Small machine shops and technical colleges buy from our catalogue and install the equipment themselves. They need an enclosed six-axis robot arm that loads machines, assembles small parts and grinds, two shifts a day. It works in chips and coolant mist, beside machine doors that catch anything loose. After a month without mains it must still know its position.

The arm bolts to pedestals that customers already own and takes the grippers in our catalogue. It runs from our existing cabinet, which has six 200 V servo amplifiers, a 24 V brake supply and one cable ending in a size 10B rectangular connector. Gripper users want a 4 mm air line and an eight-core signal lead near the wrist.

We expect to sell 400 a year. The works cost without the cabinet should stay under €6,000, so that a college budget can carry the set. We have a general machine shop with sheet-metal work, painting and assembly. We buy from foundries, forges, extruders, plastics and rubber moulders, gear cutters, electronics firms and drive makers.

| Need | Target or limit |
|---|---|
| Payload | 6 kg, centre up to 100 mm ahead of the tool face and 50 mm off its axis |
| Reach, base axis to wrist centre | 915 mm |
| Mass | 60 kg at most |
| Joint travel, base to tool | at least 300, 200, 220, 300, 210, 600° |
| Joint speed, base to tool | at least 300, 240, 330, 270, 330, 420°/s |
| Repeatability | ±0.05 mm |
| Environment | IP65, 0 to 45 °C |
| Pedestal | four M12 bolts on a 190 mm square |
| Gripper | 12 mm spigot; six M5 screws and a 4 mm pin on a 27 mm circle |

---

### What the load asks of each joint

1. **Size the joints for the arm stretched level.** The payload weighs 59 N. With its centre 100 mm ahead of the tool face, it acts 1.08 m from the shoulder and asks 64 N m there. I estimate another 107 N m from the arm's own mass, to be confirmed by weighing. The motor column is motor torque × total ratio × 0.75 efficiency.

| Axis | Holding, N m | Reducer rated / peak, N m | Motor gives, N m |
|---|---|---|---|
| 1 | 0, acceleration only | 118 / 304 | 145 |
| 2 | 171 | 178 / 433 | 181 |
| 3 | 64 | 82 / 178 | 76 |
| 4 | 12 | 16 / 34 | 24 |
| 5 | 12 | 16 / 37 | 19 |
| 6 | 3 | 7 / 23 | 12 |

   The motor sets axis 3's rating at 76 N m, and its amplifier limits the peak to 137.

2. **Use strain wave reducers.** At 1 m, 0.05 mm is 10 arc seconds. A planetary gearbox with one arc minute of backlash would lose 0.3 mm. Each unit is bought sealed, with its own crossed roller bearing.

### Getting the cables past six joints

3. **Run everything inside.** An outside hose pack is cheaper, but it catches on machine doors and collects chips. Fourteen leads and tubes rise through a 30 mm bore in axis 1. Seven go on through a 15 mm bore in axis 4, which they fill to 43% (sum of d² over bore²).

4. **Drive shoulder, elbow and wrist bend from the left and pass cables on the right.** A one-sided shoulder would need a hollow reducer. The hollow size 32 unit is rated at 118 N m, against 171 needed. The high-torque unit of the same frame gives 178 but has no cable bore. So the reducer sits in one cheek, and a ball bearing on a hollow steel stub carries the other side.

5. **Put motor 2 inside the shoulder hub.** It drives its reducer directly. The motor measures 99 mm across its corners and passes through the 100 mm bearing before the stub goes in. Its brake is 72 mm in diameter and the stub's bore 92, so the leads have a 10 mm ring to lie in.

6. **Lay motor 3 across the arm below the fork.** In line with its reducer, the 117 mm motor would stand about 60 mm outside the elbow cover. A 5 mm pitch belt joins them, with an eccentric idler to tension it.

7. **Use gears on axis 4.** The elbow housing has no cover through which to tension a belt. A steel pinion of 24 teeth drives a phenolic wheel of 48. The 0.12 mm of play at the teeth becomes 0.12 / 24 / 50 = 0.1 mrad at the joint, or 0.009 mm at 90 mm.

8. **Keep the wrist short.** Motor 5 lies 171 mm behind the wrist axis and drives by belt. Motor 6 sits in the wrist body and drives directly.

### Housings for 400 arms a year

9. **Cast the housings in A356 aluminium.** Motors and reducers weigh 19 kg, which leaves about 31 kg of a 50 kg arm. If 20 kg of that is casting, iron at 2.7 times the density would add 34 kg and break the mass limit.

10. **Cast in sand.** There are 13 casting designs. Dies at an assumed €30,000 each would add €195 to each of 2,000 arms. Several rooms are also wider than their openings, which a sand core allows and a plain die core does not. The cost limit decides this. Sand asks for 1° of draft, 2 to 4 mm of machining stock, and walls of 4 to 9 mm.

11. **Split the upper arm.** Reducer 3 stands 29 mm into the fork, so the elbow housing must slide about 27 mm sideways onto it. A closed fork leaves 3 mm. A screwed side piece opens the arm for housing, belt and harness. Two dowels locate it, the upper one in a slot so that their spacing need not match.

12. **Check the upper arm's strength at its waist.** A box of about 100 × 100 mm with 6 mm walls fits inside it and has a section modulus near 67,000 mm³, if the screwed seam acts as one piece. Peak torque gives 433,000 / 67,000 = 6.5 MPa, or 20 at a threefold notch, against a fatigue strength of some 50 MPa, so strength does not set the wall. The twelve M6 output screws must hold 433 / 0.042 = 10.3 kN. At 9 kN preload and 0.15 friction they hold 16 kN.

### Keeping coolant out

13. **Seal every joint and cover.** Six lip seals close the joints, together with the reducers' own seals on the driven sides of axes 2, 3 and 5. On axes 1 and 4 they run on hard sleeves, since the castings beneath are soft aluminium. On axes 2, 3 and 5 they run on ground 42CrMo4 stubs.

14. **Set the gasket squeeze with shoulder screws.** The shoulder lands on metal and holds 1 mm nitrile at 0.8 mm, whatever the fitter's torque.

15. **Press the support bearings into the castings.** The elbow's 78 mm ring has 0.03 mm of grip on average. Aluminium outgrows steel by about 10 µm per metre and kelvin, so this grip lasts for 38 K above 20 °C, to about 58 °C. At the loose end of the P7 seat it is only 0.021 − 0.013 = 0.008 mm, which is gone at 30 °C, so all three outer rings must also be bonded in with retaining compound.

### Position, supply and tool

16. **Keep the turn counts with two lithium cells.** They feed the absolute encoders through diodes, so one can be changed at a time. One cell gives 2,400 mAh / 0.3 mA = 8,000 hours.

17. **Pass the gripper's screws through the tool flange into the reducer.** One central screw holds the flange while no tool is fitted. The price is that gripper screws must be 12 mm longer.

18. **Stop axis 1 with a rubber block on a 12 mm pin.** The lug meets it about 2° past the range. Peak drive torque presses with 304 / 0.12 = 2.5 kN, some 11 mm above the post, which bends the pin at about 160 MPa.

### Making

- **Housings and covers:** sand cast, milled and painted.
- **Stubs:** turned from hardened tube, with ground journals.
- **Output ring and tool flange:** C45, turned and nickel plated.
- **Carrier, motor adapter and axis 1 pulley:** turned from 6061.
- **Cable tubes:** turned from acetal, so that moving leads do not rub on steel.
- **Motor plates, bottom plate and straps:** laser cut and zinc plated, the straps also bent.
- **Gaskets:** flat ones die cut, stepped ones moulded.
- **Others:** phenolic gear turned and hobbed, C45 idler eccentric turned, nitrile stop block moulded, encoder board etched and populated.
- **Bought:** motors, reducers, belts, the other pulleys, pinion, bearings, seals, connector, cells and screws.

### Assembly and service

1. Fit reducers 1 and 2 to the turret, set it on the base, then fit belt and motor 1.
2. Build the open upper arm on the bench with reducer 3, motor 3, elbow housing and harness. Close it with the side piece.
3. Lower the arm between the turret's cheeks and move it 3.5 mm onto reducer 2. Line the shoulder seal with a strip of 0.1 mm polyester film, fit motor 2, draw the film out and fit the shoulder stub.
4. Insert drive 4 as one unit, then add forearm, wrist, motor 5 and drive 6.
5. Connect and clamp the harness, master each axis with a gauge pin, close the covers, and run in.

For service, the rear cover draws back 80 mm on its cable loops, which gives access to the board and cells. The side piece comes off with the arm still in the turret.

### Check against the brief

The model doesn't yet have the changes called for below: it still has the outlets behind motor 5, the weak axis 1 stop and a connector not matched to the cabinet, and it lacks lifting points, bonded bearing seats, the stops on axes 2, 3 and 5 and the holders for the gripper's lines.

| Target | Verdict |
|---|---|
| Payload | Holding met on ratings at the stated offsets, except on axis 2: its 4% in hand rests on estimated masses, and stops at the elbow will add to them, so weighing must decide, and any excess must come off the castings; acceleration, grinding forces and the tilting load on the reducers' bearings to be tested |
| Reach 915 mm | Met: 29 + 460 + √(425² + 30²) = 915; with the shoulder axis 28 mm ahead of axis 1, instead of 29, the arm would miss by 1 mm |
| Mass 60 kg | Not shown yet: 50 kg is specified, of which motors and reducers take 19; the rest has to be summed from the model, then the arm weighed |
| Travel | Met by the joint ranges: 340, 225, 245, 340, 240, 720°, as long as the stops still to come on axes 1 to 3 and 5 take only the surplus; cable slack at their ends to be tested |
| Speed | Designed for 337.5, 270, 375, 300, 375, 468°/s, with motors at up to 5,000 rpm; to be tested |
| Repeatability | To be tested |
| IP65, 0 to 45 °C | To be tested, including joint temperature, once the support bearings are bonded in |
| Two-shift duty | To be tested, above all harness twist and the phenolic gear |
| Month without mains | Met: 8,000 hours on one cell, against 720, if one cell is changed each year, since nights and weekends drain them too |
| Pedestal, gripper, cabinet | Pedestal met, with four 13 mm holes on a 190 mm square; gripper met, with a 12 mm recess, and six M5 screws and a 4 mm hole on a 27 mm circle, given the longer gripper screws; cabinet missed so far, since the connector's contact layout, the motor currents and the encoder signals must still be matched to it |
| Air and signal near the wrist | Missed: both end on top of the forearm, about 230 mm behind the wrist axis, so a loose length to the gripper stays outside. Before release the outlets must move ahead of motor 5, where the room has to be worked out, and the lines beyond them need holders that keep them clear of machine doors yet let axes 5 and 6 turn fully, to be tried with a gripper on |
| €6,000 | Not costed; sand casting, bought drives and common screws serve it, but quotes for drives and castings must be summed before release |
| Installed by the buyer | Four bolts, one plug and one air tube; lifting points for the 50 kg have to be worked out |

Weak spots, of which I accept only the last:

- The axis 1 stop cannot catch the loaded arm at full speed. That is about 240 J, and over 5 mm of rubber it means 48 kN. The controller's limit must act first. Since that limit can fail, release must wait until block, pin, post and lug can stop the loaded arm at full speed; their size and stroke have to be worked out, and axis 1 has 40° of travel to spare for them.
- Axes 2, 3, 5 and 6 have no mechanical stops. Axes 2 and 3 can throw or drop the arm onto someone, so before release they must get stops that do the same, within the 25° that each has to spare. Axis 5 needs one too, within its 30°, or a runaway could tear the leads of motor 6. Axis 6 can go without, since no lead inside the arm crosses it.
- The folded forearm passes close to the upper arm, so the first castings need a clearance check. Should they touch, the upper arm's hollow must be deepened.
- Motor 2 in the hub makes the upper arm heavy. Its corners would also brush the lip of the shoulder seal, so the strip of film must line the seal whenever the motor goes in or comes out. It leaves 0.4 mm a side in the bearing.

design.py (build123d, millimetres) builds the pieces and their assembly, and ends with product, the parts list, where each made piece names the folder of its shop programs. Its other words: bodies: what moves as one, the first standing still; joins: how the copies of a body hold; joints: a tree, each at 0 in the pose drawn; couples: gears, screws, belts and cables; cables: drawn only; order: each copy with the way it comes from, and how far; show: about six seconds of the product at work; stands: false if it is held, hung or bolted down; mounted: what a wall, door or bench holds; yearly: how many are made in a year; spec: the ratings, loads, sizes and flows of such a product; drives: what moves each axis; tools: tool points with their payload. Part 1 of 5:

FILE: design.py
"""Enclosed six-axis industrial arm: 6 kg payload, 915 mm reach, 50 kg."""
import cmath
import math
from bisect import bisect
from functools import cache
from itertools import accumulate
from types import SimpleNamespace as Sizes

from build123d import *


# ---------------------------------------------------------------- axes and pose
SHOULDER_X, SHOULDER_Z = 29, 398  # axis 2, ahead of axis 1 and above the floor
UPPER_ARM = 460  # axis 2 to axis 3
ELBOW_RISE = 30  # axis 3 to axis 4
FOREARM = 425  # axis 3 to the wrist centre
TOOL_FACE = 90  # wrist centre to the tool flange
AXIS_2_POSE, AXIS_3_POSE = 110, -10

ARM = Pos(SHOULDER_X, 0, SHOULDER_Z) * Rot(0, 90 - AXIS_2_POSE, 0)  # z runs up the upper arm
FORE = ARM * Pos(0, 0, UPPER_ARM) * Rot(0, -AXIS_3_POSE, 0) * Pos(0, 0, ELBOW_RISE)  # x is axis 4
WRIST = FORE * Pos(FOREARM, 0, 0)  # x is axis 6
LEFT, RIGHT = 1, -1  # the drives lie on the left (+y), the harness on the right
STOCK, MOST_STOCK = 2, 4  # machining stock on castings, without and with draft
GASKET_SHEET, GASKET, GASKET_HOLE = 1, 0.8, 5.6  # all gaskets: as cut, as squeezed, and their screw holes
# M4 shoulder screws hold the covers: the shoulder lands on a spot face (diameter, depth), which sets the squeeze and takes the preload.
COVER_SCREW = Sizes(shoulder=5, hole=5.5, head=8, counterbore=8.5, thread=7, spot=(6, 1.2))
COVER_SEAT = 4  # metal under their heads
LEDGE_RELIEF = 0.7  # the ledges of turret and forearm are milled back so far, to clear the cast ends of their covers
SLIP, WIDE_SLIP = 0.04, 0.1  # play of a pilot, and of a made one over 100 across
GRIP, SEAT_GRIP = 0.1, {2: 0.05, 3: 0.03, 5: 0.02}  # interference of a pressed tube, and of the P7 bearing seats, which stay tight to about 60 C
FLOAT = 1  # end play of each support bearing on its stub: the reducer opposite locates the joint
# The diamond pin that drives the tool flange: shank's diameter and whole length, half of it head; oversize of the shank; diameter and play of the head, width of its two lands
PIN, PIN_GRIP, PIN_HEAD, PIN_PLAY, PIN_LAND = (4, 10), 0.02, 5, 0.01, 1.5
O_RING, O_GROOVE = 2, (1.5, 3)  # cord, and its groove's depth and width
# Mastering: at each axis's zero a gauge pin lies in a notch of both links (axes 1 and 4), goes through a reamed hole in both (2, 3 and 5),
# or, carried by a gauge on the tool flange, lies in the output ring's notch (6). Axis 2 is then upright
NOTCH, NOTCH_1_TURN = Sizes(width=4, depth=2.5, length=6), 10
ZERO_PIN, ZERO_HOLE = (5, 6), {2: (18, -67), 3: (-42, -38), 5: (-32, -18)}  # diameter, depth in the moving link; x and z from the axis
ZERO_PLUG = (8, 1.5)  # head of the plug that closes each hole under its cover

# ---------------------------------------------------------------- base
FOOT, FOOT_R, FOOT_H, FOOT_PAD, FOOT_RELIEF = 220, 22, 18, 42, 3
BASE_H, BASE_R, WAIST_R, WAIST_Z, BASE_WALL = 209, 109, 102.5, 112, 8
BOX_SEAM, BOX_BACK, BOX_WALL, BOX_COVER_WALL = -142, -196, 9, 5
# The rear box's shield outline, from top to bottom: half width, height.
BOX_TOP, BOX_BOTTOM = (48, 204), (52, 6)
BOX_FLANK = [(64, 188), (79, 162), (84, 132), (80, 90), (70, 45), (60, 14)]
BOX_SCOOP = [(-151, 206), (-167, 178), (-197, 166)]  # hollow at the rear cover's top: x, z
STOP_X, STOP_L, STOP_W, STOP_POST_W, STOP_POST_Z, STOP_TOP = -130, 20, 22, 34, 223, 245
STOP_PIN = (12, 40)  # the steel core of the stop block, half of it in the post
EARTH_LUG = [(-112, 14), (-117, 38), (-112, 45), (-82, 47), (-82, 14)]  # x, z
EARTH_AT, EARTH_Y = (-101, 34), 75

# ---------------------------------------------------------------- turret
TURRET_Z, TURRET_GAP, TURRET_FLOOR, TURRET_FLOOR_R, TURRET_WALL = 210, 63, 285, 20, 7
# Side outline, from the rear block over the shoulder to the stop lug: x, z.
TURRET_SIDE = [(-89, 292), (-89, 335), (-83, 373), (-70, 407), (-45, 444), (-14, 472), (28, 483), (70, 472), (102, 440), (113, 398), (109, 372), (97, 347), (80, 321), (71, 295), (81, 270), (98, 255), (124, 239)]
TURRET_TAPER = [(0, 0), (35, 0.6), (65, 1.5), (88, 3), (106, 6), (122, 12), (140, 24)]  # y, and how far the outline has drawn in there
# Plan sections, which flare from the disc to the covers: z, half width, rear x, front x, fullness.
TURRET_PLAN = [(203, 109, -109, 109, 2), (230, 109, -109, 109, 2), (253, 109, -109, 109, 2), (275, 111, -109, 115, 2), (300, 116, -110, 128, 2), (330, 125, -115, 151, 2), (365, 134, -124, 176, 2), (400, 137, -132, 188, 2), (435, 134, -137, 193, 2), (465, 128, -137, 193, 2), (495, 118, -132, 188, 2)]
TURRET_LUG, TURRET_LUG_W = [(100, 226), (135, 226), (135, 233), (100, 253)], 12  # x, z
ZERO_PAD = (32, 219, 243)  # pad beside the lug, over the mastering notch: to y, from z, to z
SHOULDER_SEAT = [(253, 80), (290, 80), (395, 114), (490, 114)]  # the covers' joint face: z, y
SHOULDER_SCREWS = [(-41, 398), (-5, 456), (61, 456), (95, 398), (67, 321), (56, 260), (-47, 260), (-59, 332)]  # x, z

# ---------------------------------------------------------------- upper arm
# Side outline, from the hub up the front, round the elbow and down the back: x, z.
ARM_SIDE = [(0, -84), (32, -78), (59, -59), (78, -32), (84, 0), (80, 25), (72, 45), (50, 95), (37, 141), (31, 185), (29, 227), (31, 268), (35, 308), (42, 346), (53, 384), (62, 410), (70, 436), (74, 460), (68, 488), (52, 512), (28, 528), (0, 534), (-28, 528), (-52, 512), (-69, 488), (-75, 460), (-75, 431), (-71, 388), (-69, 345), (-69, 304), (-71, 263), (-73, 222), (-75, 182), (-78, 141), (-83, 101), (-89, 50), (-89, 10), (-79, -32), (-59, -59), (-32, -78)]
ARM_TAPER = [(0, 0), (28, 0.4), (56, 1.2), (80, 3), (98, 6), (116, 12)]
# Sections that give the flanks their crown: z, half width, rear x, front x, fullness.
ARM_CROWN = [(-95, 59, -260, 260, 2), (0, 59, -250, 246, 2), (70, 59, -200, 176, 2), (125, 60, -140, 100, 2), (175, 65, -110, 66, 2), (230, 77, -100, 57, 2), (276, 90, -102, 63, 2), (335, 98, -128, 98, 2), (400, 104, -165, 150, 2), (460, 107, -180, 180, 2), (545, 103, -180, 180, 2)]
ARM_WALL, ARM_GAP, ARM_CROTCH = 6, 62, [(55, 322), (-15, 346), (-85, 334)]  # the fork's floor: x, z
ARM_SCOOP_R, ARM_SCOOP_AT, ARM_SCOOP_LEAN = 66, (14, 345), 14  # hollow for the folded forearm
ARM_NOTCH = Sizes(r=45, at=(18, 329), lean=55)  # a second hollow, at the first one's top
ARM_BEVEL, ARM_BEVEL_Z = 2.2, (30, 395)  # depth of the bevels on the four long edges, and where they run out
FOLDED, SCOOP_RELIEF = -65, [(69, 100), (70, 135), (84.5, 190), (87.5, 220)]  # the end of axis 3's range; 3 mm of room there round the rolling forearm: radius, x
NECK_RELIEF = Sizes(at=(80, 382), d=70, depth=1.5)  # in the inner face of both cheeks, where the elbow's cast neck swings in when folded: x, z
ARM_SEAM = [(-120, -4), (120, -4), (325, -ARM_GAP), (545, -ARM_GAP)]  # joint face of the side piece, an arc in its middle: z, y
SEAM_END = 350  # above it the side piece is the fork's right cheek
ARM_SCREWS = [(-70, 74), (37, 86), (-56, 265), (17, 265), (-50, 333), (23, 333)]  # x, z
SLIM_HUB_R, SIDE_END, SIDE_ARCH = 76, 22, (78.5, 86)  # the hub's right half; the side piece ends in an arch over it: z, inner and outer radius
ARM_LUG, ARM_LUG_R, ARM_LUG_Y = (2, -96), 9, 30  # lug under the hub; a screw blanks its thread
ELBOW_SEAT, ELBOW_COVER_TURN = 100, 10
# The elbow covers' egg outline, one half, about axis 3: across, along.
EGG = [(0, 66), (33, 57), (57, 33), (66, 0), (63, -32), (55, -63), (43, -94), (25, -116), (0, -123)]
EGG_SCREWS = [(0, 58), (58, 9), (47, -61), (0, -115), (-47, -61), (-58, 9)]
EGG_CROWN, EGG_ACROSS_R, EGG_ALONG_R, EGG_MIDDLE, COVER_WALL = 23, 160, 350, -26, 4

# ---------------------------------------------------------------- elbow housing
ELBOW_R, ELBOW_W, ELBOW_WALL, NECK_END = 73, 61, 5, 114.5
# Sections of the hump and neck: x, half width, bottom z, top z, fullness.
ELBOW_ROWS = [(-80, 8, -31, -15, 2.4), (-76, 24, -52, 1, 2.5), (-68, 36, -66, 15, 2.6), (-55, 46, -78, 30, 2.8), (-40, 52, -86, 42, 3), (-20, 56, -91, 52, 3), (10, 57, -92, 60, 3), (45, 58, -82, 63, 2.8), (72, 60, -71, 64, 2.4), (95, 63.5, -66, 65, 2.1), (120, 65, -65, 65, 2)]

# ---------------------------------------------------------------- forearm and wrist
FORE_START, FORE_GAP, FORE_BOSS_GAP, FORE_BOSS_R = 115.5, 43.5, {LEFT: 38.5, RIGHT: 42.5}, 42
# Sections: x, half width, bottom z, top z, fullness.
FORE_ROWS = [(110, 65, -65, 65, 2), (135, 66, -65, 65, 2.1), (165, 71, -65, 65, 2.7), (200, 77, -65, 65, 3.4), (240, 78, -64, 64, 3.9), (315, 77, -60, 60, 4.2), (390, 75, -52, 52, 4.5), (425, 73, -48, 48, 4.6), (443, 72, -44, 44, 4.6), (457, 70, -36, 36, 4.6), (467, 67, -24, 24, 4.6), (472, 64, -11, 11, 4.6), (473, 62, -4, 4, 4.6)]
FORE_CROTCH = [(-70, 303, 40), (-24, 345, 12), (24, 345, 12), (70, 303, 40)]  # the fork's floor: z, x, corner radius
FORE_SEAT = {LEFT: [(192, 54), (480, 54)], RIGHT: [(125, 30), (150, 30), (215, 54), (480, 54)]}  # the covers' joint faces: x, y
FORE_SCREWS = {LEFT: [(282, 51.5), (408, 41), (466, 0), (408, -41), (282, -51.5)], RIGHT: [(132, 52), (278, 51), (408, 41), (466, 0), (408, -41), (306, -51), (132, -52)]}  # x, z
FORE_INNER_SCREWS, FORE_INNER_GRIP = [(201, 28), (201, -28)], 10  # hold the left cover's rear end from inside
WRIST_R, WRIST_W, WRIST_BOSS_Y, NOSE_R, NOSE_END = 46, 37, 41, 42, 61
WRIST_TAIL = [(-72, 17, -17, 17, 3), (-70, 23, -23, 23, 3.5), (-64, 27, -27, 27, 4), (-45, 30, -30, 30, 4), (-15, 32, -35, 35, 4)]
RING_D, RING_END = 62, 89

# ---------------------------------------------------------------- bought drive units
# Strain wave units, each with its own crossed roller bearing. z = 0 is the back of the flange; the output face looks along +z.
SIZE_32 = dict(od=147, flange=11, pcd=132, n=12, m=5, turn=15, body=115, depth=24, out_z=20, rise=4, out_d=97, out_pcd=84, out_n=12, out_m=6, out_turn=0)
REDUCER = {
    1: Sizes(**SIZE_32, name="hollow unit 32", ratio=80, rated=118, peak=304, grams=(2400, 640, 300), shaft=(54, 44, 38, -23), bore=36, in_pcd=45, in_m=4),
    2: Sizes(**SIZE_32, name="high-torque motor unit 32", ratio=100, rated=178, peak=433, grams=(2400, 660, 250), shaft=(40, 40, 19, -19), bore=19),
    3: Sizes(od=115, flange=9, pcd=102, n=12, m=4, turn=0, body=90, depth=9, out_z=26, rise=3.5, out_d=76, out_pcd=57, out_n=8, out_m=5, out_turn=22.5, name="high-torque shaft unit 25", ratio=80, rated=82, peak=178, grams=(1050, 400, 150), shaft=(14, 30, -22, 20), bore=0, in_m=6),
    4: Sizes(od=84, flange=7, pcd=74, n=8, m=3, turn=22.5, body=64, depth=16, out_z=17, rise=3.5, out_d=54, out_pcd=40, out_n=8, out_m=4, out_turn=0, name="hollow unit 17", ratio=50, rated=16, peak=34, grams=(520, 160, 70), shaft=(32, 24, -21, 16), bore=19, in_pcd=25.5, in_m=3),
    5: Sizes(od=73, flange=6, pcd=66, n=8, m=3, turn=0, body=58, depth=0, out_z=20, rise=3.5, out_d=46, out_pcd=32, out_n=6, out_m=4, out_turn=0, name="flat shaft unit 17", ratio=80, rated=16, peak=37, grams=(260, 130, 30), shaft=(8, 16, -11.5, 16), bore=0, in_m=3),
    6: Sizes(od=79, flange=5, pcd=70, n=12, m=3, turn=15, body=55, depth=5, out_z=27.5, rise=3, out_d=38, out_pcd=27, out_n=6, out_m=5, out_turn=0, name="motor unit 14", ratio=50, rated=7, peak=23, grams=(410, 100, 25), shaft=(18, 18, -2, 16), bore=8),
}  # shaft: diameter at the driven end and inside, z of the driven and of the inner end
# AC servomotors with IEC flanges. z = 0 is the flange's face; lengths of stator, brake and encoder follow one another behind it.
MOTOR = {
    750: Sizes(frame=80, corner=99, pilot=70, pcd=90, m=5, n=4, flange=8, lengths=(70, 35, 24), rounds=(72, 56), shaft=19, reach=35, key=(6, 2.5), plug=(6, 18), grams=(1550, 600, 600, 150), torque="2.39 N m, 4.2 A, 12.6 A peak"),
    400: Sizes(frame=60, corner=78, pilot=50, pcd=70, m=4, n=4, flange=6, lengths=(66, 29, 22), rounds=(56, 50), shaft=14, reach=30, key=(5, 2), plug=(6, 18), grams=(780, 290, 330, 100), torque="1.27 N m, 2.6 A, 7.8 A peak"),
    100: Sizes(frame=40, corner=52, pilot=30, pcd=46, m=4, n=2, flange=5, lengths=(48, 32, 21), rounds=(38, 36), shaft=8, reach=25, key=(3, 1.2), plug=(3, 15), grams=(270, 90, 190, 50), torque="0.32 N m, 1.1 A, 3.3 A peak"),
}
WATTS = {1: 750, 2: 750, 3: 400, 4: 100, 5: 100, 6: 100}
MOTOR_SIZE, MOTOR_PILOT_H = {750: "Large", 400: "Medium", 100: "Small"}, 2.5
# HTD belts: pitch, land inside the pitch line, back outside it, tooth depth, groove width.
HTD = {3: Sizes(land=0.38, back=0.8, depth=1.2, groove=2), 5: Sizes(land=0.57, back=1.2, depth=2.1, groove=3)}
# Belts 3 and 5 are guided by one rim on each pulley, on opposite sides, so that they slide on sideways without being levered.
# The idler: how far it stands from the driven pulley, and how far it presses the belt in.
BELT = {
    1: Sizes(pitch=5, width=12, teeth=70, driver=40, driven=40, hub=(32, 6), rim=1.5, rims=2, set_m=4, idler=None),
    3: Sizes(pitch=5, width=9, teeth=90, driver=24, driven=24, hub=(28, 8), rim=1, rims=1, set_m=4, idler=(74, 10)),
    5: Sizes(pitch=3, width=6, teeth=144, driver=30, driven=30, hub=(18, 5), rim=1, rims=1, set_m=3, idler=None),
}
BELT_PLAY = 1.4  # a pulley's teeth are so much wider than its belt
END_WASHER = {3: (6.4, 18, 1.6), 5: (3.2, 12, 1)}  # clamp the driven pulleys against their shafts' collars: bore, outside, thickness
IDLER, IDLER_Y, ECCENTRIC = (17, 35, 10), 70, Sizes(throw=4, boss=20, collar=20, high=13.5, flats=14, grip=0.01)  # a sealed 6003 on an eccentric, under the left elbow cover
# The elbow housing has no cover, so axis 4 has spur gears, which need no tensioning: a steel pinion and a wheel of cotton phenolic, greased for life.
GEAR = Sizes(module=1, angle=20, backlash=0.06, width=8, driver=24, driven=48, hub=(16, 5), rim=0, set_m=3)
STAGE = {1: BELT[1], 3: BELT[3], 4: GEAR, 5: BELT[5]}
BEARING = {2: (100, 125, 13), 3: (60, 78, 10), 5: (35, 47, 7)}  # 6820, 6812 and 6807, sealed: bore, outside, width
SEAL = {1: (170, 190, 8), 2: (100, 125, 6), 3: (60, 78, 7), 4: (100, 118, 7), 5: (35, 47, 4), 6: (38, 48, 4)}
WEAR_SLEEVE, SLEEVE_GRIP, SLEEVE_WIDTH = 0.3, 0.15, {1: 10, 4: 7}  # wall, interference and widths of the hard sleeves on which the seals of axes 1 and 4 run
# Metric threads: pitch, clearance hole, counterbore, and the ISO 4762 head's diameter and hexagon.
THREAD = {3: (0.5, 3.4, 6.2, 5.5, 2.5), 4: (0.7, 4.5, 8, 7, 3), 5: (0.8, 5.5, 9.5, 8.5, 4), 6: (1, 6.6, 11, 10, 5), 10: (1, 11, 17, 16, 8)}

# ---------------------------------------------------------------- where the drives lie
REDUCER_1_Z, DECK, DECK_BOSS, DECK_BORE, DECK_WELL = 214, (187, 197), (108, 182), 60, 174
MOTOR_1_Z, PLATE_1_T, BELT_1_Z, PLATE_1_SCREWS = 144, 6, 167, [(x, side * 48) for x in (-54, -30) for side in (LEFT, RIGHT)]
SEAL_1_Z, SKIRT_Z, SKIRT_BORE = 200, 199, 150
FOOT_BOLTS, FOOT_BOLT_D, FOOT_SPOT, FOOT_DOWEL = 190, 13, 26, (8, 100, 76)  # M12 bolts on ISO 7089 washers, and the room for these; two dowel holes: d, x, y
BOTTOM_D, BOTTOM_T, BOTTOM_PCD, BOTTOM_COUNT, BOTTOM_OPENING = 202, 3, 191, 8, 180
BOX_SCREWS = [(side * y, z) for y, z in ((38, 197), (77, 128), (47, 14)) for side in (LEFT, RIGHT)]
REDUCER_2_Y, CHEEK_RING_R, CHEEK_SCREW_Y, CHEEK_WALL_Y = 79, 80, 88, 76
TURRET_CELLAR = [(-101, 220), (101, 220), (101, 244), (86, 255), (72, 268), (64, 280), (-101, 280)]  # side outline of the cable room
TURRET_ROOM, TURRET_BOSS_Z = (226, 101), 238  # floor and radius of the cable room
SHOULDER_WINDOW = [(-48, 269), (54, 269), (54, 316), (74, 350), (88, 398), (71, 441), (28, 459), (-15, 441), (-33, 398), (-48, 340)]
MOTOR_2_Y, HUB_Y, HUB_BOSS, HUB_ROOM_R, HUB_RIB_Y = 42, {LEFT: 62, RIGHT: 58}, 140, 70, 4
MOTOR_2_BOSS_R = 58
ARM_DOWELS, SEAM_DOWEL, DOWEL_OUT = [(52, 66), (-14, 338)], (5, 12), 3.5  # one at each end of the seam; so short that the side piece comes off inside the turret's fork
DOWEL_SLOT = 6  # length of the side piece's slot for the upper dowel; it points at the lower one, so the two need not agree in distance
ARM_BOSS_R, ARM_SCREW_LENGTHS = 7, {74: 55, 86: 55, 265: 45, 333: 35}
HEAD_BOSS = (18, 4)  # the side piece's bosses swell round the heads of the seam screws: diameter, and depth under each seat
REDUCER_3_Y, MOTOR_3_X, MOTOR_3_Y, PLATE_3_T, BELT_3_Y, PLATE_3_SCREWS = 60, -19, 52, 6, 76, [(x, -44) for x in (-17, 0, 17)]
ARM_ROOM_Y, ARM_CHEEK_Y, CHEEK_INSIDE, EGG_RIM = 87, 70, ARM_GAP + 1 + ARM_WALL, 14
ELBOW_CUP, ELBOW_CUP_FLOOR = [(119, 45.5), (93, 36.5)], 27  # steps that clear reducer 3: diameter, y
REDUCER_4_X, CARRIER_T, CARRIER_GRIP, CARRIER_PCD, CARRIER_ANGLES, NECK_SHOULDER = 100, 10, 5.5, 104, (-25, 21, 67, 113, 159, 205), (92, 76)
MOTOR_4_X, PLATE_4_T, GEAR_4_X, POSTS_4 = 56, 4, 73, [(side * 29, z) for z in (-27, -43) for side in (LEFT, RIGHT)]
POST_L, POST_STUD, POST_THREAD = REDUCER_4_X - CARRIER_T - MOTOR_4_X - PLATE_4_T, 6, 8
SEAL_4_X, SPIGOT_X, SPIGOT_BORE, ROOT_X, ROOT_BORE = 107.5, 107.5, 82, 126, 28
ROLL_PIN, ROLL_PIN_R, ROLL_PIN_IN = (5, 14), 45.5, 7.5  # one in the carrier and one in the forearm meet four degrees past the range of axis 4
REDUCER_5_Y, MOTOR_5_Y, PLATE_5_T, BELT_5_Y, PLATE_5_SCREWS = 51, 42, 4, 58, [(x, z) for x in (-14, 14) for z in (-32, 32)]
# The forearm's room: x, half width, bottom z, top z, fullness; and the outline of its windows, one half: x, z.
FORE_ROOM = [(ROOT_X + 2, 26, -44, 44, 3), (150, 26, -52, 52, 2.6), (180, 32, -58, 58, 3), (215, 42, -58, 58, 3.4), (280, 42, -56, 56, 3.6), (345, 42, -51, 51, 3.6)]
FORE_WINDOW, FORE_WINDOW_X, FORE_HATCH = [(290, 44), (408, 35), (446, 31), (460, 10)], {LEFT: 210, RIGHT: 140}, 50
USER_X, USER_Z, USER_RECESS, USER_PORTS = 196, 53, (52, 28, 12), (-12, 12)
REDUCER_6_X, ADAPTER_D, ADAPTER_T, ADAPTER_PCD, ADAPTER_PILOT, NOSE_BORE_X = 50.5, 53, 6, 44, 22, 34
WRIST_WALL_Y, WRIST_CLEAR_R = 22, 49.5
# The tool's six M5 screws pass through the flange into the reducer's output; an H7 recess centres the tool and a 4 H7 hole clocks it.
TOOL_RECESS, TOOL_PILOT, TOOL_SEAT = (12, 4), (16, 2), 3  # the central screw, on this seat, only keeps the flange on while no tool is fitted
RING_SEAT, RING_LIP = 2.5, 1  # metal under the heads of the output ring's screws, and in front of its seal
# Hollow stubs: pilot and its play, flange diameter and thickness, bolt circle, screws, thread, bore, y of the flange's seat, y of the hub's face.
# The elbow's stub sits in the bolted side piece, so it has more play: its bearing centres it before its screws are tightened.
STUB = {
    2: Sizes(pilot=102, play=WIDE_SLIP, flange=118, t=5, pcd=110, n=8, m=4, bore=92, seat=CHEEK_WALL_Y + 4, face=HUB_Y[RIGHT]),
    3: Sizes(pilot=66, play=0.2, flange=86, t=5, pcd=76, n=6, m=4, bore=50, seat=ARM_CHEEK_Y, face=ELBOW_W),
    5: Sizes(pilot=48, play=SLIP, flange=63, t=4, pcd=56, n=4, m=3, bore=26, seat=49, face=WRIST_BOSS_Y),
}
SEAT_DEPTH = {axis: SEAL[axis][2] + BEARING[axis][2] for axis in STUB}  # each hub's bore takes a bearing and, outside it, a lip seal
CLAMP_SPAN, CLAMP_H, CLAMP_W, CLAMP_T, CLAMP_HOLES, CLAMP_END = 40, 13, 12, 1, 56, 5  # saddles that hold the harness
CLAMP_PAD, CLAMP_PAD_FREE = (38, 15, 2.5), 4  # two sponge pads in each saddle, as the leads squeeze them, and their free thickness
COUPLING, COUPLING_4, COUPLING_6 = (18, 22, 12), (-26, 372), (359, -12)  # plugs of the flying leads of motors 4 and 6, and their places: x, z
CLAMP_2, CLAMP_3 = (-8, 314), (-12, 396)  # on the right cheeks of turret and upper arm: x, z
CLIP_X, CLIP_Y, CLIP_D, CLIP_WALL = -42, 48, {LEFT: 10, RIGHT: 16}, 2  # lined P-clips, on posts under the plate of motor 1
EARTH_STUD, EARTH_BOSS = {"base": (BOX_SEAM + 6, -56, 62), "turret": (40, -CHEEK_WALL_Y - 3, 318), "forearm": (345, -FORE_SEAT[RIGHT][-1][1], 24)}, 14
TERMINAL = Sizes(ring=8, t=0.8, barrel=5, neck=7, length=18)  # M4 ring terminal
# Main connector, a size 10B heavy rectangular housing (screws 83 x 32), and the air inlet.
PLUG_Z, PLUG_SCREWS, PLUG_CUTOUT, AIR_Z = 108, (32, 83), (34, 62), 44
BOARD_X, BOARD_Y, BOARD_Z, BOARD_SIZE, BOARD_CORNER, BOARD_HOLES = -166, 43, 112, (42, 90, 1.6), 2, (34, 82)
# Sockets on the board, and their height: one for each encoder, one for the trunk to the main connector, one for each cell.
ENCODER_SOCKETS, TRUNK_SOCKET, CELL_SOCKETS, SOCKET_H = [(9, -30 + 12 * k) for k in range(6)], (-12, -14), [(-12, 30), (-12, 20)], 6
CELL_D, CELL_L, CELL_Y, CELL_Z, CELL_X, CELL_SPAN, CELL_STRAP = 14.5, 50, -48, 112, -166, 29.4, 44  # two ER14505
CELL_PAD, CELL_ROOM = (24, 2, 6), CELL_L + 2.8  # a foam pad at each end of the cells, and the room between the ribs that carry them

# Cable tubes: outside, bore, length from the head's underside, and the head's diameter and thickness.
TUBE = {1: Sizes(od=34, bore=30, length=88, head=(66, 3)), 4: Sizes(od=18, bore=15, length=55, head=(ROOT_BORE + GRIP, 9))}
TUBE_PCD = 56
TUBE_COLLAR, TONGUE, TIE = (32, 2), (17, 33), (3.6, 1)  # of the forearm's tube: its trapped collar, and the tongue to which the harness is tied
# Tubes that turn with elbow and wrist inside their stubs: outside, bore, length, the head's seat and thickness, y of the inner end.
# The outer layer of each head is a square collar with turned corners, which lie in the link behind the bearing: across flats, across corners, thickness
LINER = {
    3: Sizes(od=40, bore=36, length=49, seat=72, head=5, y=38.5, square=56, corners=76, collar=2),
    5: Sizes(od=23, bore=19, length=26, seat=41, head=3.5, y=26, square=34, corners=45, collar=1.5),
}
COLLAR_PLAY, COLLAR_POCKET_R = 0.4, 3  # of each square in its pocket, and the pocket's corners
LINER_TONGUE, GROMMET_T, GROMMET_HOLES = (38, 11), 6, (3, -3)  # root of the elbow's tongue and its chord's distance from the axis; the wrist's grommet
MOTOR_TIE_Y = {"brake": -57, "encoder": -81}  # ties that hold the harness to motor 2, clear of the stub
REDUCER_GROOVE, STUB_GROOVE = {2: -5, 3: -4.5, 5: 9.5, 6: -2.8}, -4  # z of the O-rings on the pilots that face the weather
# Motor plates: thickness, one half of the outline in the motor's frame, the slots' screw, travel and direction. Plate 4's slots set the gears' backlash.
PLATE = {
    1: Sizes(t=PLATE_1_T, half=[(44, 42), (-12, 56), (-54, 56)], m=5, travel=4, turn=0),
    3: Sizes(t=PLATE_3_T, half=[(54, 25), (31, 27), (24, 30), (-29.5, 30)], m=5, travel=3, turn=0),
    4: Sizes(t=PLATE_4_T, half=[(35, -22), (35, 10.5), (18, 19.5), (6, 22)], m=4, travel=1.5, turn=90),
    5: Sizes(t=PLATE_5_T, half=[(22, 38), (-22, 38)], m=4, travel=3, turn=0),
}
# The shoulder gaskets: a disc about axis 2, and the outline below it: x, z.
SHOULDER_GASKET_R, SHOULDER_GASKET = 75, [(-71, 254), (71, 254), (67, 297), (73, 320), (90, 349), (100, 375), (-29, 444), (-46, 424), (-56, 398), (-67, 358), (-72, 290)]
# The connector's housing and hood, their latch, and the gland: its root (x, z), lean, and steps (diameter, distance of the end from the root).
HOUSING, HOUSING_FLANGE, HOOD_L, HOOD_CORNER, INSERT_DEPTH, LATCH = (43, 73, 26), (43, 93, 2.5), 54, 6, 14, (20, 6, 11, 30)
GLAND_AT, GLAND_LEAN = (-264, 78), 15
GLAND = [(25, 5), (32, 8), (19, 11.5), (32, 14), (19, 17.5), (30, 20), (19, 25), (28, 39), (20, 45)]
FITTING_AF, FITTING_H, TUBING = 14, 12, 4  # air fittings and the user's socket, all M10 x 1


# ================================================================ flowing shapes
def crest_draft(y, n):
    return min(abs(y), 35) / 55 * min(max(n - 2, 0), 1)


def section(x, half, low, high, n):
    """A closed section across X: n = 2 is an ellipse, 4 nearly a rounded box. Flat crests fall off by a degree for draft"""
    power = lambda v: math.copysign(abs(v) ** (2 / n), v) if abs(v) > 1e-9 else 0
    fine = [Vector(x, half * power(math.sin(k * math.pi / 360)), (low + high) / 2 - (high - low) / 2 * power(math.cos(k * math.pi / 360))) for k in range(721)]
    weigh = lambda d: math.hypot(d.Y / half, 2 * d.Z / (high - low))
    run = [0, *accumulate(weigh(b - a) for a, b in zip(fine, fine[1:]))]
    spots = [(bisect(run, s := run[-1] * k / 24) - 1, s) for k in range(24)]
    points = [fine[i] + (fine[i + 1] - fine[i]) * ((s - run[i]) / (run[i + 1] - run[i])) for i, s in spots]
    points = [p - Vector(0, 0, crest_draft(p.Y, n) * (2 * p.Z - low - high) / (high - low)) for p in points]
    return Wire([Edge.make_spline(points, periodic=True, parameters=list(range(25)))])


def even(rows, count):
    """Rows at even steps, on curves that pass through the given ones and never overshoot them."""
    steps = [math.hypot(b[0] - a[0], max(abs(v - u) for u, v in zip(a[1:4], b[1:4]))) for a, b in zip(rows, rows[1:])]
    rates = [[(v - u) / h for u, v in zip(a, b)] for a, b, h in zip(rows, rows[1:], steps)]
    slopes = [rates[0], *([2 * p * q / (p + q) if p * q > 0 else 0 for p, q in zip(a, b)] for a, b in zip(rates, rates[1:])), rates[-1]]
    for i in range(count):
        s, k = i * sum(steps) / (count - 1), 0
        while k < len(steps) - 1 and s > steps[k]:
            s, k = s - steps[k], k + 1
        t, h = s / steps[k], steps[k]
        yield [(1 + 2 * t) * (1 - t) ** 2 * a + t * (1 - t) ** 2 * h * p + t * t * (3 - 2 * t) * b + t * t * (t - 1) * h * q for a, b, p, q in zip(rows[k], rows[k + 1], slopes[k], slopes[k + 1])]


UPRIGHT = Plane((0, 0, 0), x_dir=(0, 0, 1), z_dir=(1, 0, 0))  # rows along z, their heights along x


def body(rows, wall=0, at=Plane.XY, count=20):
    """A smooth solid through rows (x, half width, low, high, fullness), thinner by a wall all round."""
    rows = [(x, half - wall, low + wall, high - wall, n) for x, half, low, high, n in rows]
    return Solid.make_loft([at * section(*row) for row in even(rows, count)])


def drawn_in(points, by, closed=True):
    """The points of an anticlockwise outline, each moved inward."""
    out = []
    for k, p in enumerate(points):
        a, b = (points[k - 1], points[(k + 1) % len(points)]) if closed else (points[max(k - 1, 0)], points[min(k + 1, len(points) - 1)])
        way = sum(((Vector(*v) - Vector(*u)) / math.dist(u, v) ** 2 for u, v in ((a, p), (p, b)) if u != v), Vector()).normalized()
        out.append((p[0] - way.Y * by, p[1] + way.X * by))
    return out


def outline(points, y, inset=0, closed=True):
    """A side outline (x, z) as one curve at y."""
    run = [0, *accumulate(map(math.dist, points, points[1:] + points[:closed]))]
    return Edge.make_spline([(x, y, z) for x, z in drawn_in(points, inset, closed)], periodic=closed, parameters=run)


def both_sides(taper):
    return [(-y, inset) for y, inset in taper[:0:-1]] + taper


def slab(points, taper, wall=0):
    """A side outline carried across the arm, drawing in as the taper says."""
    return Solid.make_loft([Wire([outline(points, y, inset + wall)]) for y, inset in taper], ruled=len(taper) == 2)


def at(origin, out, x_dir=None):
    """A place on a face: z points out of the face."""
    return Plane(origin, x_dir=((0, 1, 0) if out[0] else (1, 0, 0)) if x_dir is None else x_dir, z_dir=out).location


def rod(d, low, high):
    return Solid.make_cylinder(d / 2, high - low, Plane.XY.offset(low))


def tube(d, bore, low, high):
    return rod(d, low, high) - rod(bore, low - 1, high + 1)


def across(d, y0, y1, x=0, z=0):
    """A cylinder that lies across the arm."""
    return Solid.make_cylinder(d / 2, abs(y1 - y0), Plane((x, min(y0, y1), z), z_dir=(0, 1, 0)))


def along(d, x0, x1, y=0, z=0):
    return Solid.make_cylinder(d / 2, x1 - x0, Plane((x0, y, z), z_dir=(1, 0, 0)))


def block(x0, x1, y0, y1, z0, z1):
    return Solid.make_box(abs(x1 - x0), abs(y1 - y0), abs(z1 - z0), Plane((min(x0, x1), min(y0, y1), min(z0, z1))))


def prism(points, y0, y1, r=0):
    """A side polygon (x, z) with round corners, from y0 to y1."""
    face = Face(Wire.make_polygon([(x, y0, z) for x, z in points]))
    return Solid.extrude(face.fillet_2d(r, face.vertices()) if r else face, (0, y1 - y0, 0))


def funnel(points, y0, y1, r):
    """A side polygon with round corners that narrows from y0 to y1, for draft."""
    ends = [Face(Wire.make_polygon([(x, y, z) for x, z in drawn_in(points, inset)])) for y, inset in ((y0, 0), (y1, abs(y1 - y0) / 40))]
    return Solid.make_loft([end.fillet_2d(r, end.vertices()).outer_wire() for end in ends], ruled=True)


def drafted(x0, x1, z0, z1, half, degrees=1.0):
    """A block of these sizes at y = half on both sides, which swells toward the parting at y = 0."""
    grown = [(y, (half - abs(y)) * math.tan(math.radians(degrees))) for y in (-half - 40, 0, half + 40)]
    return Solid.make_loft([Wire.make_polygon([(x0 - g, y, z0 - g), (x1 + g, y, z0 - g), (x1 + g, y, z1 + g), (x0 - g, y, z1 + g)]) for y, g in grown], ruled=True)


def spun(points):
    """A profile (radius, z) turned about z."""
    return Solid.revolve(Face(Wire.make_polygon([(r, 0, z) for r, z in points])), 360, Axis.Z)


# ================================================================ the skin of each link
def shield_line(x, wall=0):
    """The rear box's section at x."""
    flank = drawn_in([BOX_BOTTOM, *BOX_FLANK[::-1], BOX_TOP], wall, closed=False)
    (_, low), (_, high) = flank[0], flank[-1] = (BOX_BOTTOM[0] - wall / 2, BOX_BOTTOM[1] + wall), (BOX_TOP[0] - wall / 2, BOX_TOP[1] - wall)
    left, right = ([(x, side * y, z) for y, z in flank] for side in (LEFT, RIGHT))
    return Wire([Edge.make_spline(left), Edge.make_three_point_arc(left[-1], (x, 0, high + 1.5), right[-1]), Edge.make_spline(right[::-1]), Edge.make_three_point_arc(right[0], (x, 0, low - 1.5), left[0])])


def shield(x0, x1, wall=0, draft=0):
    return Solid.make_loft([shield_line(x0, wall + draft), shield_line(x1, wall)], ruled=True)


def pedestal(wall, low, high):
    with BuildPart() as column:
        with BuildSketch(Plane.XZ):
            with BuildLine():
                ThreePointArc((BASE_R - wall, FOOT_H), (WAIST_R - wall, WAIST_Z), (BASE_R - wall, BASE_H))
                Polyline((BASE_R - wall, BASE_H), (BASE_R - wall, BASE_H + 9), (0, BASE_H + 9), (0, -9), (BASE_R - wall, -9), (BASE_R - wall, FOOT_H))
            make_face()
            with Locations((0, low)):
                Rectangle(FOOT, high - low, align=Align.MIN, mode=Mode.INTERSECT)
        revolve(axis=Axis.Z)
    return column.part


def box_scoop(wall=0):
    a, b, c = (Vector(x + 0.7 * wall, -100, z - 0.7 * wall) for x, z in BOX_SCOOP)
    corners = [c, Vector(BOX_BACK - 20, -100, c.Z), Vector(BOX_BACK - 20, -100, 230), Vector(a.X, -100, 230), a]
    return Solid.extrude(Face(Wire([Edge.make_three_point_arc(a, b, c), *Wire.make_polygon(corners, close=False).edges()])), (0, 200, 0))


def turret_side(wall=0):
    wires = []
    for y, inset in both_sides(TURRET_TAPER):
        curve = outline(TURRET_SIDE[::-1], y, inset + wall, closed=False)
        front, rear = curve @ 0, curve @ 1
        corners = [rear, (-125, y, rear.Z - 2 - inset), (-125, y, 195), (125, y, 195), front]
        wires.append(Wire([curve, *Wire.make_polygon(corners, close=False).edges()]))
    return Solid.make_loft(wires)


@cache
def turret_skin():
    return (body(TURRET_PLAN, at=UPRIGHT) & turret_side()).solid()


def turret_gap(grown=0):
    with BuildPart() as gap:
        with BuildSketch(Plane.YZ):
            with Locations((0, TURRET_FLOOR - grown)):
                RectangleRounded(2 * (TURRET_GAP + grown), 240, TURRET_FLOOR_R + grown, align=(Align.CENTER, Align.MIN))
        extrude(amount=130, both=True)
    return gap.part


@cache
def arm_skin(wall=0):
    return (slab(ARM_SIDE, both_sides(ARM_TAPER), wall) & body(ARM_CROWN, wall, UPRIGHT)).solid()


def arm_gap(grown=0, far=ARM_GAP + 1):
    """The room between the fork's cheeks, with the hollow for the folded forearm."""
    y = -far - grown
    a, b, c = (Vector(x, y, z - grown) for x, z in ARM_CROTCH)
    corners = [c, Vector(-100, y, c.Z), Vector(-100, y, 560), Vector(100, y, 560), Vector(100, y, a.Z), a]
    fork = Solid.extrude(Face(Wire([Edge.make_three_point_arc(a, b, c), *Wire.make_polygon(corners, close=False).edges()])), (0, ARM_GAP + 1 + grown - y, 0))
    scoop = Pos(ARM_SCOOP_AT[0], 0, ARM_SCOOP_AT[1]) * Rot(0, -ARM_SCOOP_LEAN, 0) * Pos(ARM_SCOOP_R, 0, 0) * rod(2 * (ARM_SCOOP_R + grown), -130, 20)
    notch = Pos(ARM_NOTCH.at[0], 0, ARM_NOTCH.at[1]) * Rot(0, -ARM_NOTCH.lean, 0) * Pos(ARM_NOTCH.r, 0, 0) * rod(2 * (ARM_NOTCH.r + grown), -30, 40)
    return fork + (scoop & block(-100, 100, -ARM_GAP, ARM_GAP, 200, 400)) + notch


def arm_bevels():
    """The strips that bevel the upper arm's long edges."""
    for edge in arm_skin().edges().filter_by(lambda edge: edge.is_closed):
        faces = [face for face in arm_skin().faces() if edge in face.edges()]
        stations = [(edge @ (k / 60), edge % (k / 60)) for k in range(60)]
        for way in (1, -1):
            run = [(p, t) for p, t in stations if ARM_BEVEL_Z[0] < p.Z < ARM_BEVEL_Z[1] and way * (p.X + 20) > 0]
            depths = [-0.5, *[ARM_BEVEL] * (len(run) - 2), -0.5]
            planes = [Plane(p, x_dir=t.cross(sum((face.normal_at(p) for face in faces), Vector()).cross(t)), z_dir=t) for p, t in run]
            yield Solid.make_loft([plane * Wire.make_polygon([(-depth, -10), (5, -10), (5, 10), (-depth, 10)]) for plane, depth in zip(planes, depths)])


def scoop_relief(grown=0):
    """What the folded forearm sweeps as it rolls, with room for the scatter of two sand castings; it deepens the hollow by 2 mm"""
    swept = spun([(0, SCOOP_RELIEF[0][1]), *((r + grown, x) for r, x in SCOOP_RELIEF), (0, SCOOP_RELIEF[-1][1])])
    return Pos(0, 0, UPPER_ARM) * Rot(0, -FOLDED, 0) * at((0, 0, ELBOW_RISE), AHEAD) * swept & block(-99, 99, 1 - ARM_GAP, ARM_GAP - 1, 200, 400)


def egg(points=EGG):
    return [(-x, z) for x, z in points[:-1]] + points[:0:-1]


EGG_AT = Pos(0, 0, UPPER_ARM) * Rot(0, ELBOW_COVER_TURN, 0)


def egg_dome(wall=0):
    """The crown of an elbow cover, whose joint face is y = 0."""
    axis, crown, reach = EGG_CROWN - EGG_ACROSS_R, EGG_CROWN - wall, 120
    ends = crown - EGG_ALONG_R + math.sqrt(EGG_ALONG_R**2 - reach**2)
    a, b, c = (0, ends, EGG_MIDDLE - reach), (0, crown, EGG_MIDDLE), (0, ends, EGG_MIDDLE + reach)
    half = Face(Wire([Edge.make_three_point_arc(a, b, c), *Wire.make_polygon([c, (0, axis, c[2]), (0, axis, a[2]), a], close=False).edges()]))
    turn = Axis((0, axis, 0), (0, 0, 1))
    return Solid.revolve(half.rotate(turn, -40), 80, turn)


def barrel(r, half, edge, z=0):
    """A joint's barrel across the arm, with round edges; it has one degree of draft"""
    with BuildPart() as drum:
        with BuildSketch():
            with BuildLine():
                Polyline((r - half / 60, -half), (r, 0), (r - half / 60, half), (0, half), (0, -half), close=True)
            make_face()
            fillet(vertices().group_by(Axis.X)[1], edge)
        revolve(axis=Axis.Y)
    return Pos(0, 0, z) * drum.part


@cache
def forearm_skin():
    return body(FORE_ROWS, count=26)


def forearm_gap(grown=0):
    half, wires = FORE_GAP + grown, []
    for z, x, r in FORE_CROTCH:
        plan = Face(Wire.make_polygon([(x - grown, -half, z), (500, -half, z), (500, half, z), (x - grown, half, z)]))
        wires.append(plan.fillet_2d(r + grown, plan.vertices().sort_by(Axis.X)[:2]).outer_wire())
    return Solid.make_loft(wires, ruled=True)


# ================================================================ machined features
# Each is cut into the piece in hand at its places, whose z points out of the metal, and entered in the table of cuts.
CUTS = []


def cut(kind, name, places, shape, **sizes):
    places = places if isinstance(places, list) else [places]
    CUTS.append(Sizes(kind=kind, name=name, places=places, **sizes))
    add([place * shape for place in places], mode=Mode.SUBTRACT)


def ring(place, pcd, count, start=0):
    return [place * Rot(0, 0, start + 360 * k / count) * Pos(pcd / 2, 0, 0) for k in range(count)]


def lifted(places, by):
    return [place * Pos(0, 0, by) for place in places]


def flipped(places, by=0):
    """The same places seen from the other side, moved along their old z."""
    return [place * Pos(0, 0, by) * Rot(180, 0, 0) for place in places]


def on_side(side, x, y, z):
    return at((x, side * y, z), (0, side, 0))


def tapped(name, places, m, depth, through=False):
    pitch = THREAD[m][0]
    core, drilled_to = (m - pitch) / 2, depth + 2 * pitch
    point = [(m / 2, -depth - 2 * pitch), (0, -depth - 2 * pitch)] if through else [(m / 2, -depth), (core, -depth), (core, -drilled_to), (0, -drilled_to - 0.36 * core)]
    cut("tap", name, places, spun([(0, 0.5), (m / 2, 0.5), *point]), m=m, pitch=pitch, depth=depth, through=through)


def drilled(name, places, d, depth, reamed=False, blind=False):
    cut("drill", name, places, spun([(0, 0.5), (d / 2, 0.5), (d / 2, -depth - (not blind)), (0, -depth - (not blind) - 0.18 * d)]), d=d, depth=depth + (not blind), reamed=reamed)


def spotted(name, places, d, above):
    """A flat seat at each place, cleared from so far above it."""
    cut("spot", name, places, rod(d, 0, above), d=d, above=above)


def corner_faced(name, places, room, d=50):
    """A flat seat with so much room round each place, which runs out toward its x, since a wall overhangs it"""
    cut("corner", name, [place * Pos((d - room) / 2, 0, 0) for place in places], rod(d, 0, MOST_STOCK), d=d, above=MOST_STOCK)


def counterbored(name, seats, m, depth, above):
    spotted(name, seats, THREAD[m][2], above)
    drilled(name, seats, THREAD[m][1], depth)


def bored(name, place, d, depth, hole=0, above=0, fit=False, fine=False):
    """A round seat below the place, opened from a smaller hole. A fit is H7 and has a lead-in."""
    lead = 0.5 * fit
    mouth = [(d / 2, -lead), (d / 2 + lead, 0), (d / 2, 0)] if fit else []
    cut("bore", name, place, spun([(0, -depth), (d / 2, -depth), *mouth, (d / 2, above + 0.1), (0, above + 0.1)]), d=d, depth=depth, hole=hole, above=above, lead=lead, fine=fit or fine)


def spigot(name, place, d, height, reach):
    """A round boss that stands on the place, with the face round it cleared to the diameter reach."""
    cut("spigot", name, place, spun([(d / 2, 0), (reach / 2, 0), (reach / 2, height + 1), (d / 2 - 1, height + 1), (d / 2 - 1, height), (d / 2, height - 1)]), d=d, height=height, reach=reach)


def ring_faced(name, place, d, reach, above):
    """A flat ring round a boss, from the diameter d out to reach."""
    cut("annulus", name, place, tube(reach, d, 0, above), d=d, reach=reach, above=above)


def back_faced(name, place, d, hole, below, lead=0):
    """A seat that looks away from the spindle and is reached through a hole, whose far edge may have a lead-in."""
    mouth = [(hole / 2 + lead, 0), (hole / 2 - lead, 2 * lead), (0, 2 * lead)] if lead else [(0, 0)]
    cut("back", name, place, spun([(0, -below), (d / 2, -below), (d / 2, 0), *mouth]), d=d, hole=hole, below=below, lead=lead)


def pocketed(name, place, length, width, r, above):
    floor = Face(Wire.make_rect(length, width))
    cut("pocket", name, place, Solid.extrude(floor.fillet_2d(r, floor.vertices()), (0, 0, above)), length=length, width=width, r=r, above=above)


def slotted(name, place, length, width, depth):
    """A blind slot along the place's x, whose flanks fit a pin."""
    with BuildSketch() as slot:
        SlotOverall(length, width)
    cut("slot", name, place, Pos(0, 0, -depth) * Solid.extrude(slot.face(), (0, 0, depth + 0.5)), length=length, width=width, depth=depth)


def notched(place):
    """A mastering notch in the rim of a joint face; the place's x points outward."""
    inner = NOTCH.width / 2 - NOTCH.depth
    slot = rod(NOTCH.width, -NOTCH.length, 0.5) + block(0, 8, -NOTCH.width / 2, NOTCH.width / 2, -NOTCH.length, 0.5)
    cut("notch", "mastering notch", place * Pos(inner, 0, 0), slot, width=NOTCH.width, length=NOTCH.length)


def over(profile, width, bend=None, high=200):
    """All that lies above a profile (x, z); its stretch number bend is an arc that leaves the one before smoothly."""
    points = [Vector(x, width[0], z) for x, z in profile]
    edges = [Edge.make_tangent_arc(a, a - points[k - 1], b) if k == bend else Edge.make_line(a, b) for k, (a, b) in enumerate(zip(points, points[1:]))]
    top = max(z for _, z in profile) + high
    lid = Wire.make_polygon([points[-1], (points[-1].X, width[0], top), (points[0].X, width[0], top), points[0]], close=False)
    return Solid.extrude(Face(Wire(edges + lid.edges())), (0, width[1] - width[0], 0))


def faced(name, place, profile, width, ledge=0, bend=None):
    """A joint face along the place's x. With a ledge, it starts at a shoulder of that height."""
    cut("face", name, place, over(profile, width, bend, max(ledge, MOST_STOCK) + 1), profile=profile, width=width, ledge=ledge, bend=bend)


def flat(name, place, length, width):
    faced(name, place, [(-length / 2, 0), (length / 2, 0)], (-width / 2, width / 2))


def height(profile, u):
    (u0, h0), (u1, h1) = next((a, b) for a, b in zip(profile, profile[1:]) if u <= b[0])
    return h0 + (h1 - h0) * (u - u0) / (u1 - u0)


def raised(profile, by):
    return [(u, h + by) for u, h in profile]


def reversed_face(profile):
    """The same joint face, seen from the piece that lies on it."""
    return [(u, -h) for u, h in profile]


# ================================================================ places of the drives
def pitch_r(belt, teeth):
    return teeth * belt.pitch / (2 * math.pi)


def belt_path(belt, c):
    """The pitch line, clockwise from the driven pulley. For each straight and the arc after it: the straight's start (x + y j), its outward normal and
    length, then the wheel's centre, its radius and the angle of wrap. The last two are negative on an idler."""
    wheels = [(0j, pitch_r(belt, belt.driven)), (c + 0j, pitch_r(belt, belt.driver))]
    if belt.idler:
        r = IDLER[1] / 2 + HTD[belt.pitch].back
        wheels.insert(1, (complex(belt.idler[0], wheels[0][1] - belt.idler[1] + r), -r))
    pairs = list(zip(wheels, wheels[1:] + wheels[:1]))
    normals = [cmath.phase(q - p) + math.acos((a - b) / abs(q - p)) for (p, a), (q, b) in pairs]
    wraps = [math.copysign(math.copysign(1, b) * (n - m) % math.tau, b) for (_, (_, b)), n, m in zip(pairs, normals, normals[1:] + normals[:1])]
    return [(p + cmath.rect(a, n), n, math.sqrt(abs(q - p) ** 2 - (a - b) ** 2), q, b, wrap) for ((p, a), (q, b)), n, wrap in zip(pairs, normals, wraps)]


def centres(stage):
    """The distance between two gears, or between the pulleys that takes up their belt."""
    if stage is GEAR:
        return GEAR.module * (GEAR.driver + GEAR.driven) / 2
    c = stage.teeth * stage.pitch / 3
    for _ in range(12):
        c += (stage.teeth * stage.pitch - sum(run + r * wrap for _, _, run, _, r, wrap in belt_path(stage, c))) / 2
    return c


MOTOR_3_Z = UPPER_ARM - math.sqrt(centres(BELT[3]) ** 2 - MOTOR_3_X**2)
MOTOR_5_X = FOREARM - centres(BELT[5])
MOTOR_6_X = REDUCER_6_X - REDUCER[6].depth - ADAPTER_T
RIGHTWARD, LEFTWARD, UP, DOWN, AHEAD, BACK = (0, RIGHT, 0), (0, LEFT, 0), (0, 0, 1), (0, 0, -1), (1, 0, 0), (-1, 0, 0)
LINK = {1: "base", 2: "upper arm", 3: "upper arm", 4: "elbow", 5: "forearm", 6: "wrist"}  # that carries each motor
FRAME = {"base": Pos(), "turret": Pos(), "upper arm": ARM, "elbow": FORE, "forearm": FORE, "wrist": WRIST, "flange": WRIST}

FRAME |= {f"{kind} {axis}": FRAME[link] for axis, link in LINK.items() for kind in ("rotor", "input")}
# Each reducer on the link before its joint, its output on the link after it (on axis 1 the other way round), and its motor; a motor's x points to its plugs.
REDUCER_AT = {1: at((0, 0, REDUCER_1_Z), (0, 0, -1)), 2: at((SHOULDER_X, REDUCER_2_Y, SHOULDER_Z), RIGHTWARD), 3: at((0, REDUCER_3_Y, UPPER_ARM), RIGHTWARD), 4: at((REDUCER_4_X, 0, 0), (1, 0, 0)), 5: at((FOREARM, REDUCER_5_Y, 0), RIGHTWARD), 6: at((REDUCER_6_X, 0, 0), (1, 0, 0))}
OUTPUT_AT = REDUCER_AT | {2: at((0, REDUCER_2_Y, 0), RIGHTWARD), 3: at((0, REDUCER_3_Y, -ELBOW_RISE), RIGHTWARD), 5: at((0, REDUCER_5_Y, 0), RIGHTWARD)}
MOTOR_AT = {
    1: at((-centres(BELT[1]), 0, MOTOR_1_Z), (0, 0, 1), (-1, 0, 0)),
    2: at((0, MOTOR_2_Y, 0), (0, 1, 0), AHEAD),
    3: at((MOTOR_3_X, MOTOR_3_Y, MOTOR_3_Z), (0, 1, 0), (0, 0, -1)),
    4: at((MOTOR_4_X, 0, -centres(GEAR)), (1, 0, 0), RIGHTWARD),
    5: at((MOTOR_5_X, MOTOR_5_Y, 0), (0, 1, 0), (-1, 0, 0)),
    6: at((MOTOR_6_X, 0, 0), (1, 0, 0), RIGHTWARD),
}
STUB_AT = {k: on_side(RIGHT, x, STUB[k].seat, z) for k, (x, z) in {2: (SHOULDER_X, SHOULDER_Z), 3: (0, UPPER_ARM), 5: (FOREARM, 0)}.items()}
HUB_AT = {k: on_side(RIGHT, 0, STUB[k].face, z) for k, z in {2: 0, 3: -ELBOW_RISE, 5: 0}.items()}
BEARING_AT = {k: place * Pos(0, 0, -SEAL[k][2]) for k, place in HUB_AT.items()}
LINER_AT = {k: at((0, -size.y, HUB_AT[k].position.Z), RIGHTWARD, BACK) for k, size in LINER.items()}
ZERO_AT = {k: STUB_AT[k] * Pos(*ZERO_HOLE[k], y - STUB[k].seat) for k, y in {2: CHEEK_WALL_Y, 3: ARM_CHEEK_Y, 5: FORE_SEAT[RIGHT][-1][1]}.items()}
NOTCH_1_AT = Rot(0, 0, NOTCH_1_TURN) * Pos(BASE_R, 0, 0)
ROLL_PIN_AT = {"elbow": at((REDUCER_4_X, 0, ROLL_PIN_R), AHEAD), "forearm": at((SPIGOT_X, 0, -ROLL_PIN_R), BACK)}
COUPLING_AT = {4: on_side(RIGHT, COUPLING_4[0], CHEEK_INSIDE, COUPLING_4[1]), 6: on_side(RIGHT, COUPLING_6[0], FORE_SEAT[RIGHT][-1][1], COUPLING_6[1]) * Rot(0, 0, -90)}
CLAMP_AT = {2: on_side(RIGHT, CLAMP_2[0], CHEEK_WALL_Y, CLAMP_2[1]), 3: on_side(RIGHT, CLAMP_3[0], ARM_CHEEK_Y, CLAMP_3[1])}
CARRIER_AT = REDUCER_AT[4] * Pos(0, 0, -CARRIER_T)
BOTTOM_AT = at((0, 0, FOOT_RELIEF + BOTTOM_T + GASKET), (0, 0, -1))
BOARD_AT = at((BOARD_X, BOARD_Y, BOARD_Z), (1, 0, 0))
CELLS_AT = at((CELL_X, CELL_Y, CELL_Z), (1, 0, 0))
PLUG_AT = at((BOX_BACK, 0, PLUG_Z), (-1, 0, 0), RIGHTWARD)
HOUSING_AT = PLUG_AT * Pos(0, 0, GASKET)
AIR_AT = at((BOX_BACK, 0, AIR_Z), (-1, 0, 0))
STOP_AT = at((STOP_X, 0, STOP_POST_Z), (0, 0, 1))
USER_AT = [at((USER_X + x, 0, USER_Z), (0, 0, 1)) for x in USER_PORTS]


def grid(place, size):
    return [place * Pos(a * size[0] / 2, b * size[1] / 2, 0) for a, b in ((-1, -1), (1, -1), (1, 1), (-1, 1))]


def flange_holes(axis, place=None):
    unit = REDUCER[axis]
    return ring(REDUCER_AT[axis] if place is None else place, unit.pcd, unit.n, unit.turn)


def output_holes(axis, place=None):
    unit = REDUCER[axis]
    return ring((OUTPUT_AT[axis] if place is None else place) * Pos(0, 0, unit.out_z), unit.out_pcd, unit.out_n, unit.out_turn)


def motor_holes(watts, place=Pos()):
    return ring(place, MOTOR[watts].pcd, MOTOR[watts].n, 45)


def stub_holes(axis, place=None):
    return ring(STUB_AT[axis] if place is None else place, STUB[axis].pcd, STUB[axis].n, 180 / STUB[axis].n)


def cover_holes(side, points, seat, along_z=False):
    """A cover's screws, on the joint face of its link."""
    return [on_side(side, x, height(seat, z if along_z else x), z) for x, z in points]


def clip_eye(side):
    """The middle of a P-clip's loop, from the seat of its tab."""
    r = CLIP_D[side] / 2 + CLIP_WALL
    return Pos(r + 5, 0, r)


def seam_y(z):
    (z0, y0), (z1, y1) = ARM_SEAM[1:3]
    r = ((z1 - z0) ** 2 + (y1 - y0) ** 2) / (2 * (y0 - y1))
    return y0 if z <= z0 else y1 if z >= z1 else y0 - r + math.sqrt(r * r - (z - z0) ** 2)


SHOULDER_HOLES = {side: cover_holes(side, SHOULDER_SCREWS, SHOULDER_SEAT, True) for side in (LEFT, RIGHT)}
FORE_HOLES = {side: cover_holes(side, FORE_SCREWS[side], FORE_SEAT[side]) for side in (LEFT, RIGHT)}
FORE_INNER_HOLES = cover_holes(LEFT, FORE_INNER_SCREWS, FORE_SEAT[LEFT])
EGG_HOLES = {side: [EGG_AT * on_side(side, x, ELBOW_SEAT, z) for x, z in EGG_SCREWS] for side in (LEFT, RIGHT)}
BOX_HOLES = [at((BOX_SEAM, y, z), (-1, 0, 0)) for y, z in BOX_SCREWS]
BOTTOM_HOLES = ring(BOTTOM_AT, BOTTOM_PCD, BOTTOM_COUNT, 180 / BOTTOM_COUNT)
PLATE_1_HOLES = [at((x, y, MOTOR_1_Z + PLATE_1_T), (0, 0, -1)) for x, y in PLATE_1_SCREWS]
PLATE_3_HOLES = [at((MOTOR_3_X + x, MOTOR_3_Y + PLATE_3_T, MOTOR_3_Z + z), RIGHTWARD) for x, z in PLATE_3_SCREWS]
PLATE_5_HOLES = [on_side(LEFT, MOTOR_5_X + x, MOTOR_5_Y, z) for x, z in PLATE_5_SCREWS]
POST_4_HOLES = [at((REDUCER_4_X - CARRIER_T, y, z), (-1, 0, 0)) for y, z in POSTS_4]
CARRIER_HOLES = [CARRIER_AT * Rot(0, 0, angle) * Pos(CARRIER_PCD / 2, 0, 0) for angle in CARRIER_ANGLES]
CLAMP_SCREWS = {k: ring(place, CLAMP_HOLES, 2) for k, place in CLAMP_AT.items()}
SEAM_HOLES = [at((x, seam_y(z), z), RIGHTWARD) for x, z in ARM_SCREWS]
SEAM_SEATS = [hole * Pos(0, 0, ARM_SCREW_LENGTHS[z] - 10) for hole, (_, z) in zip(SEAM_HOLES, ARM_SCREWS)]
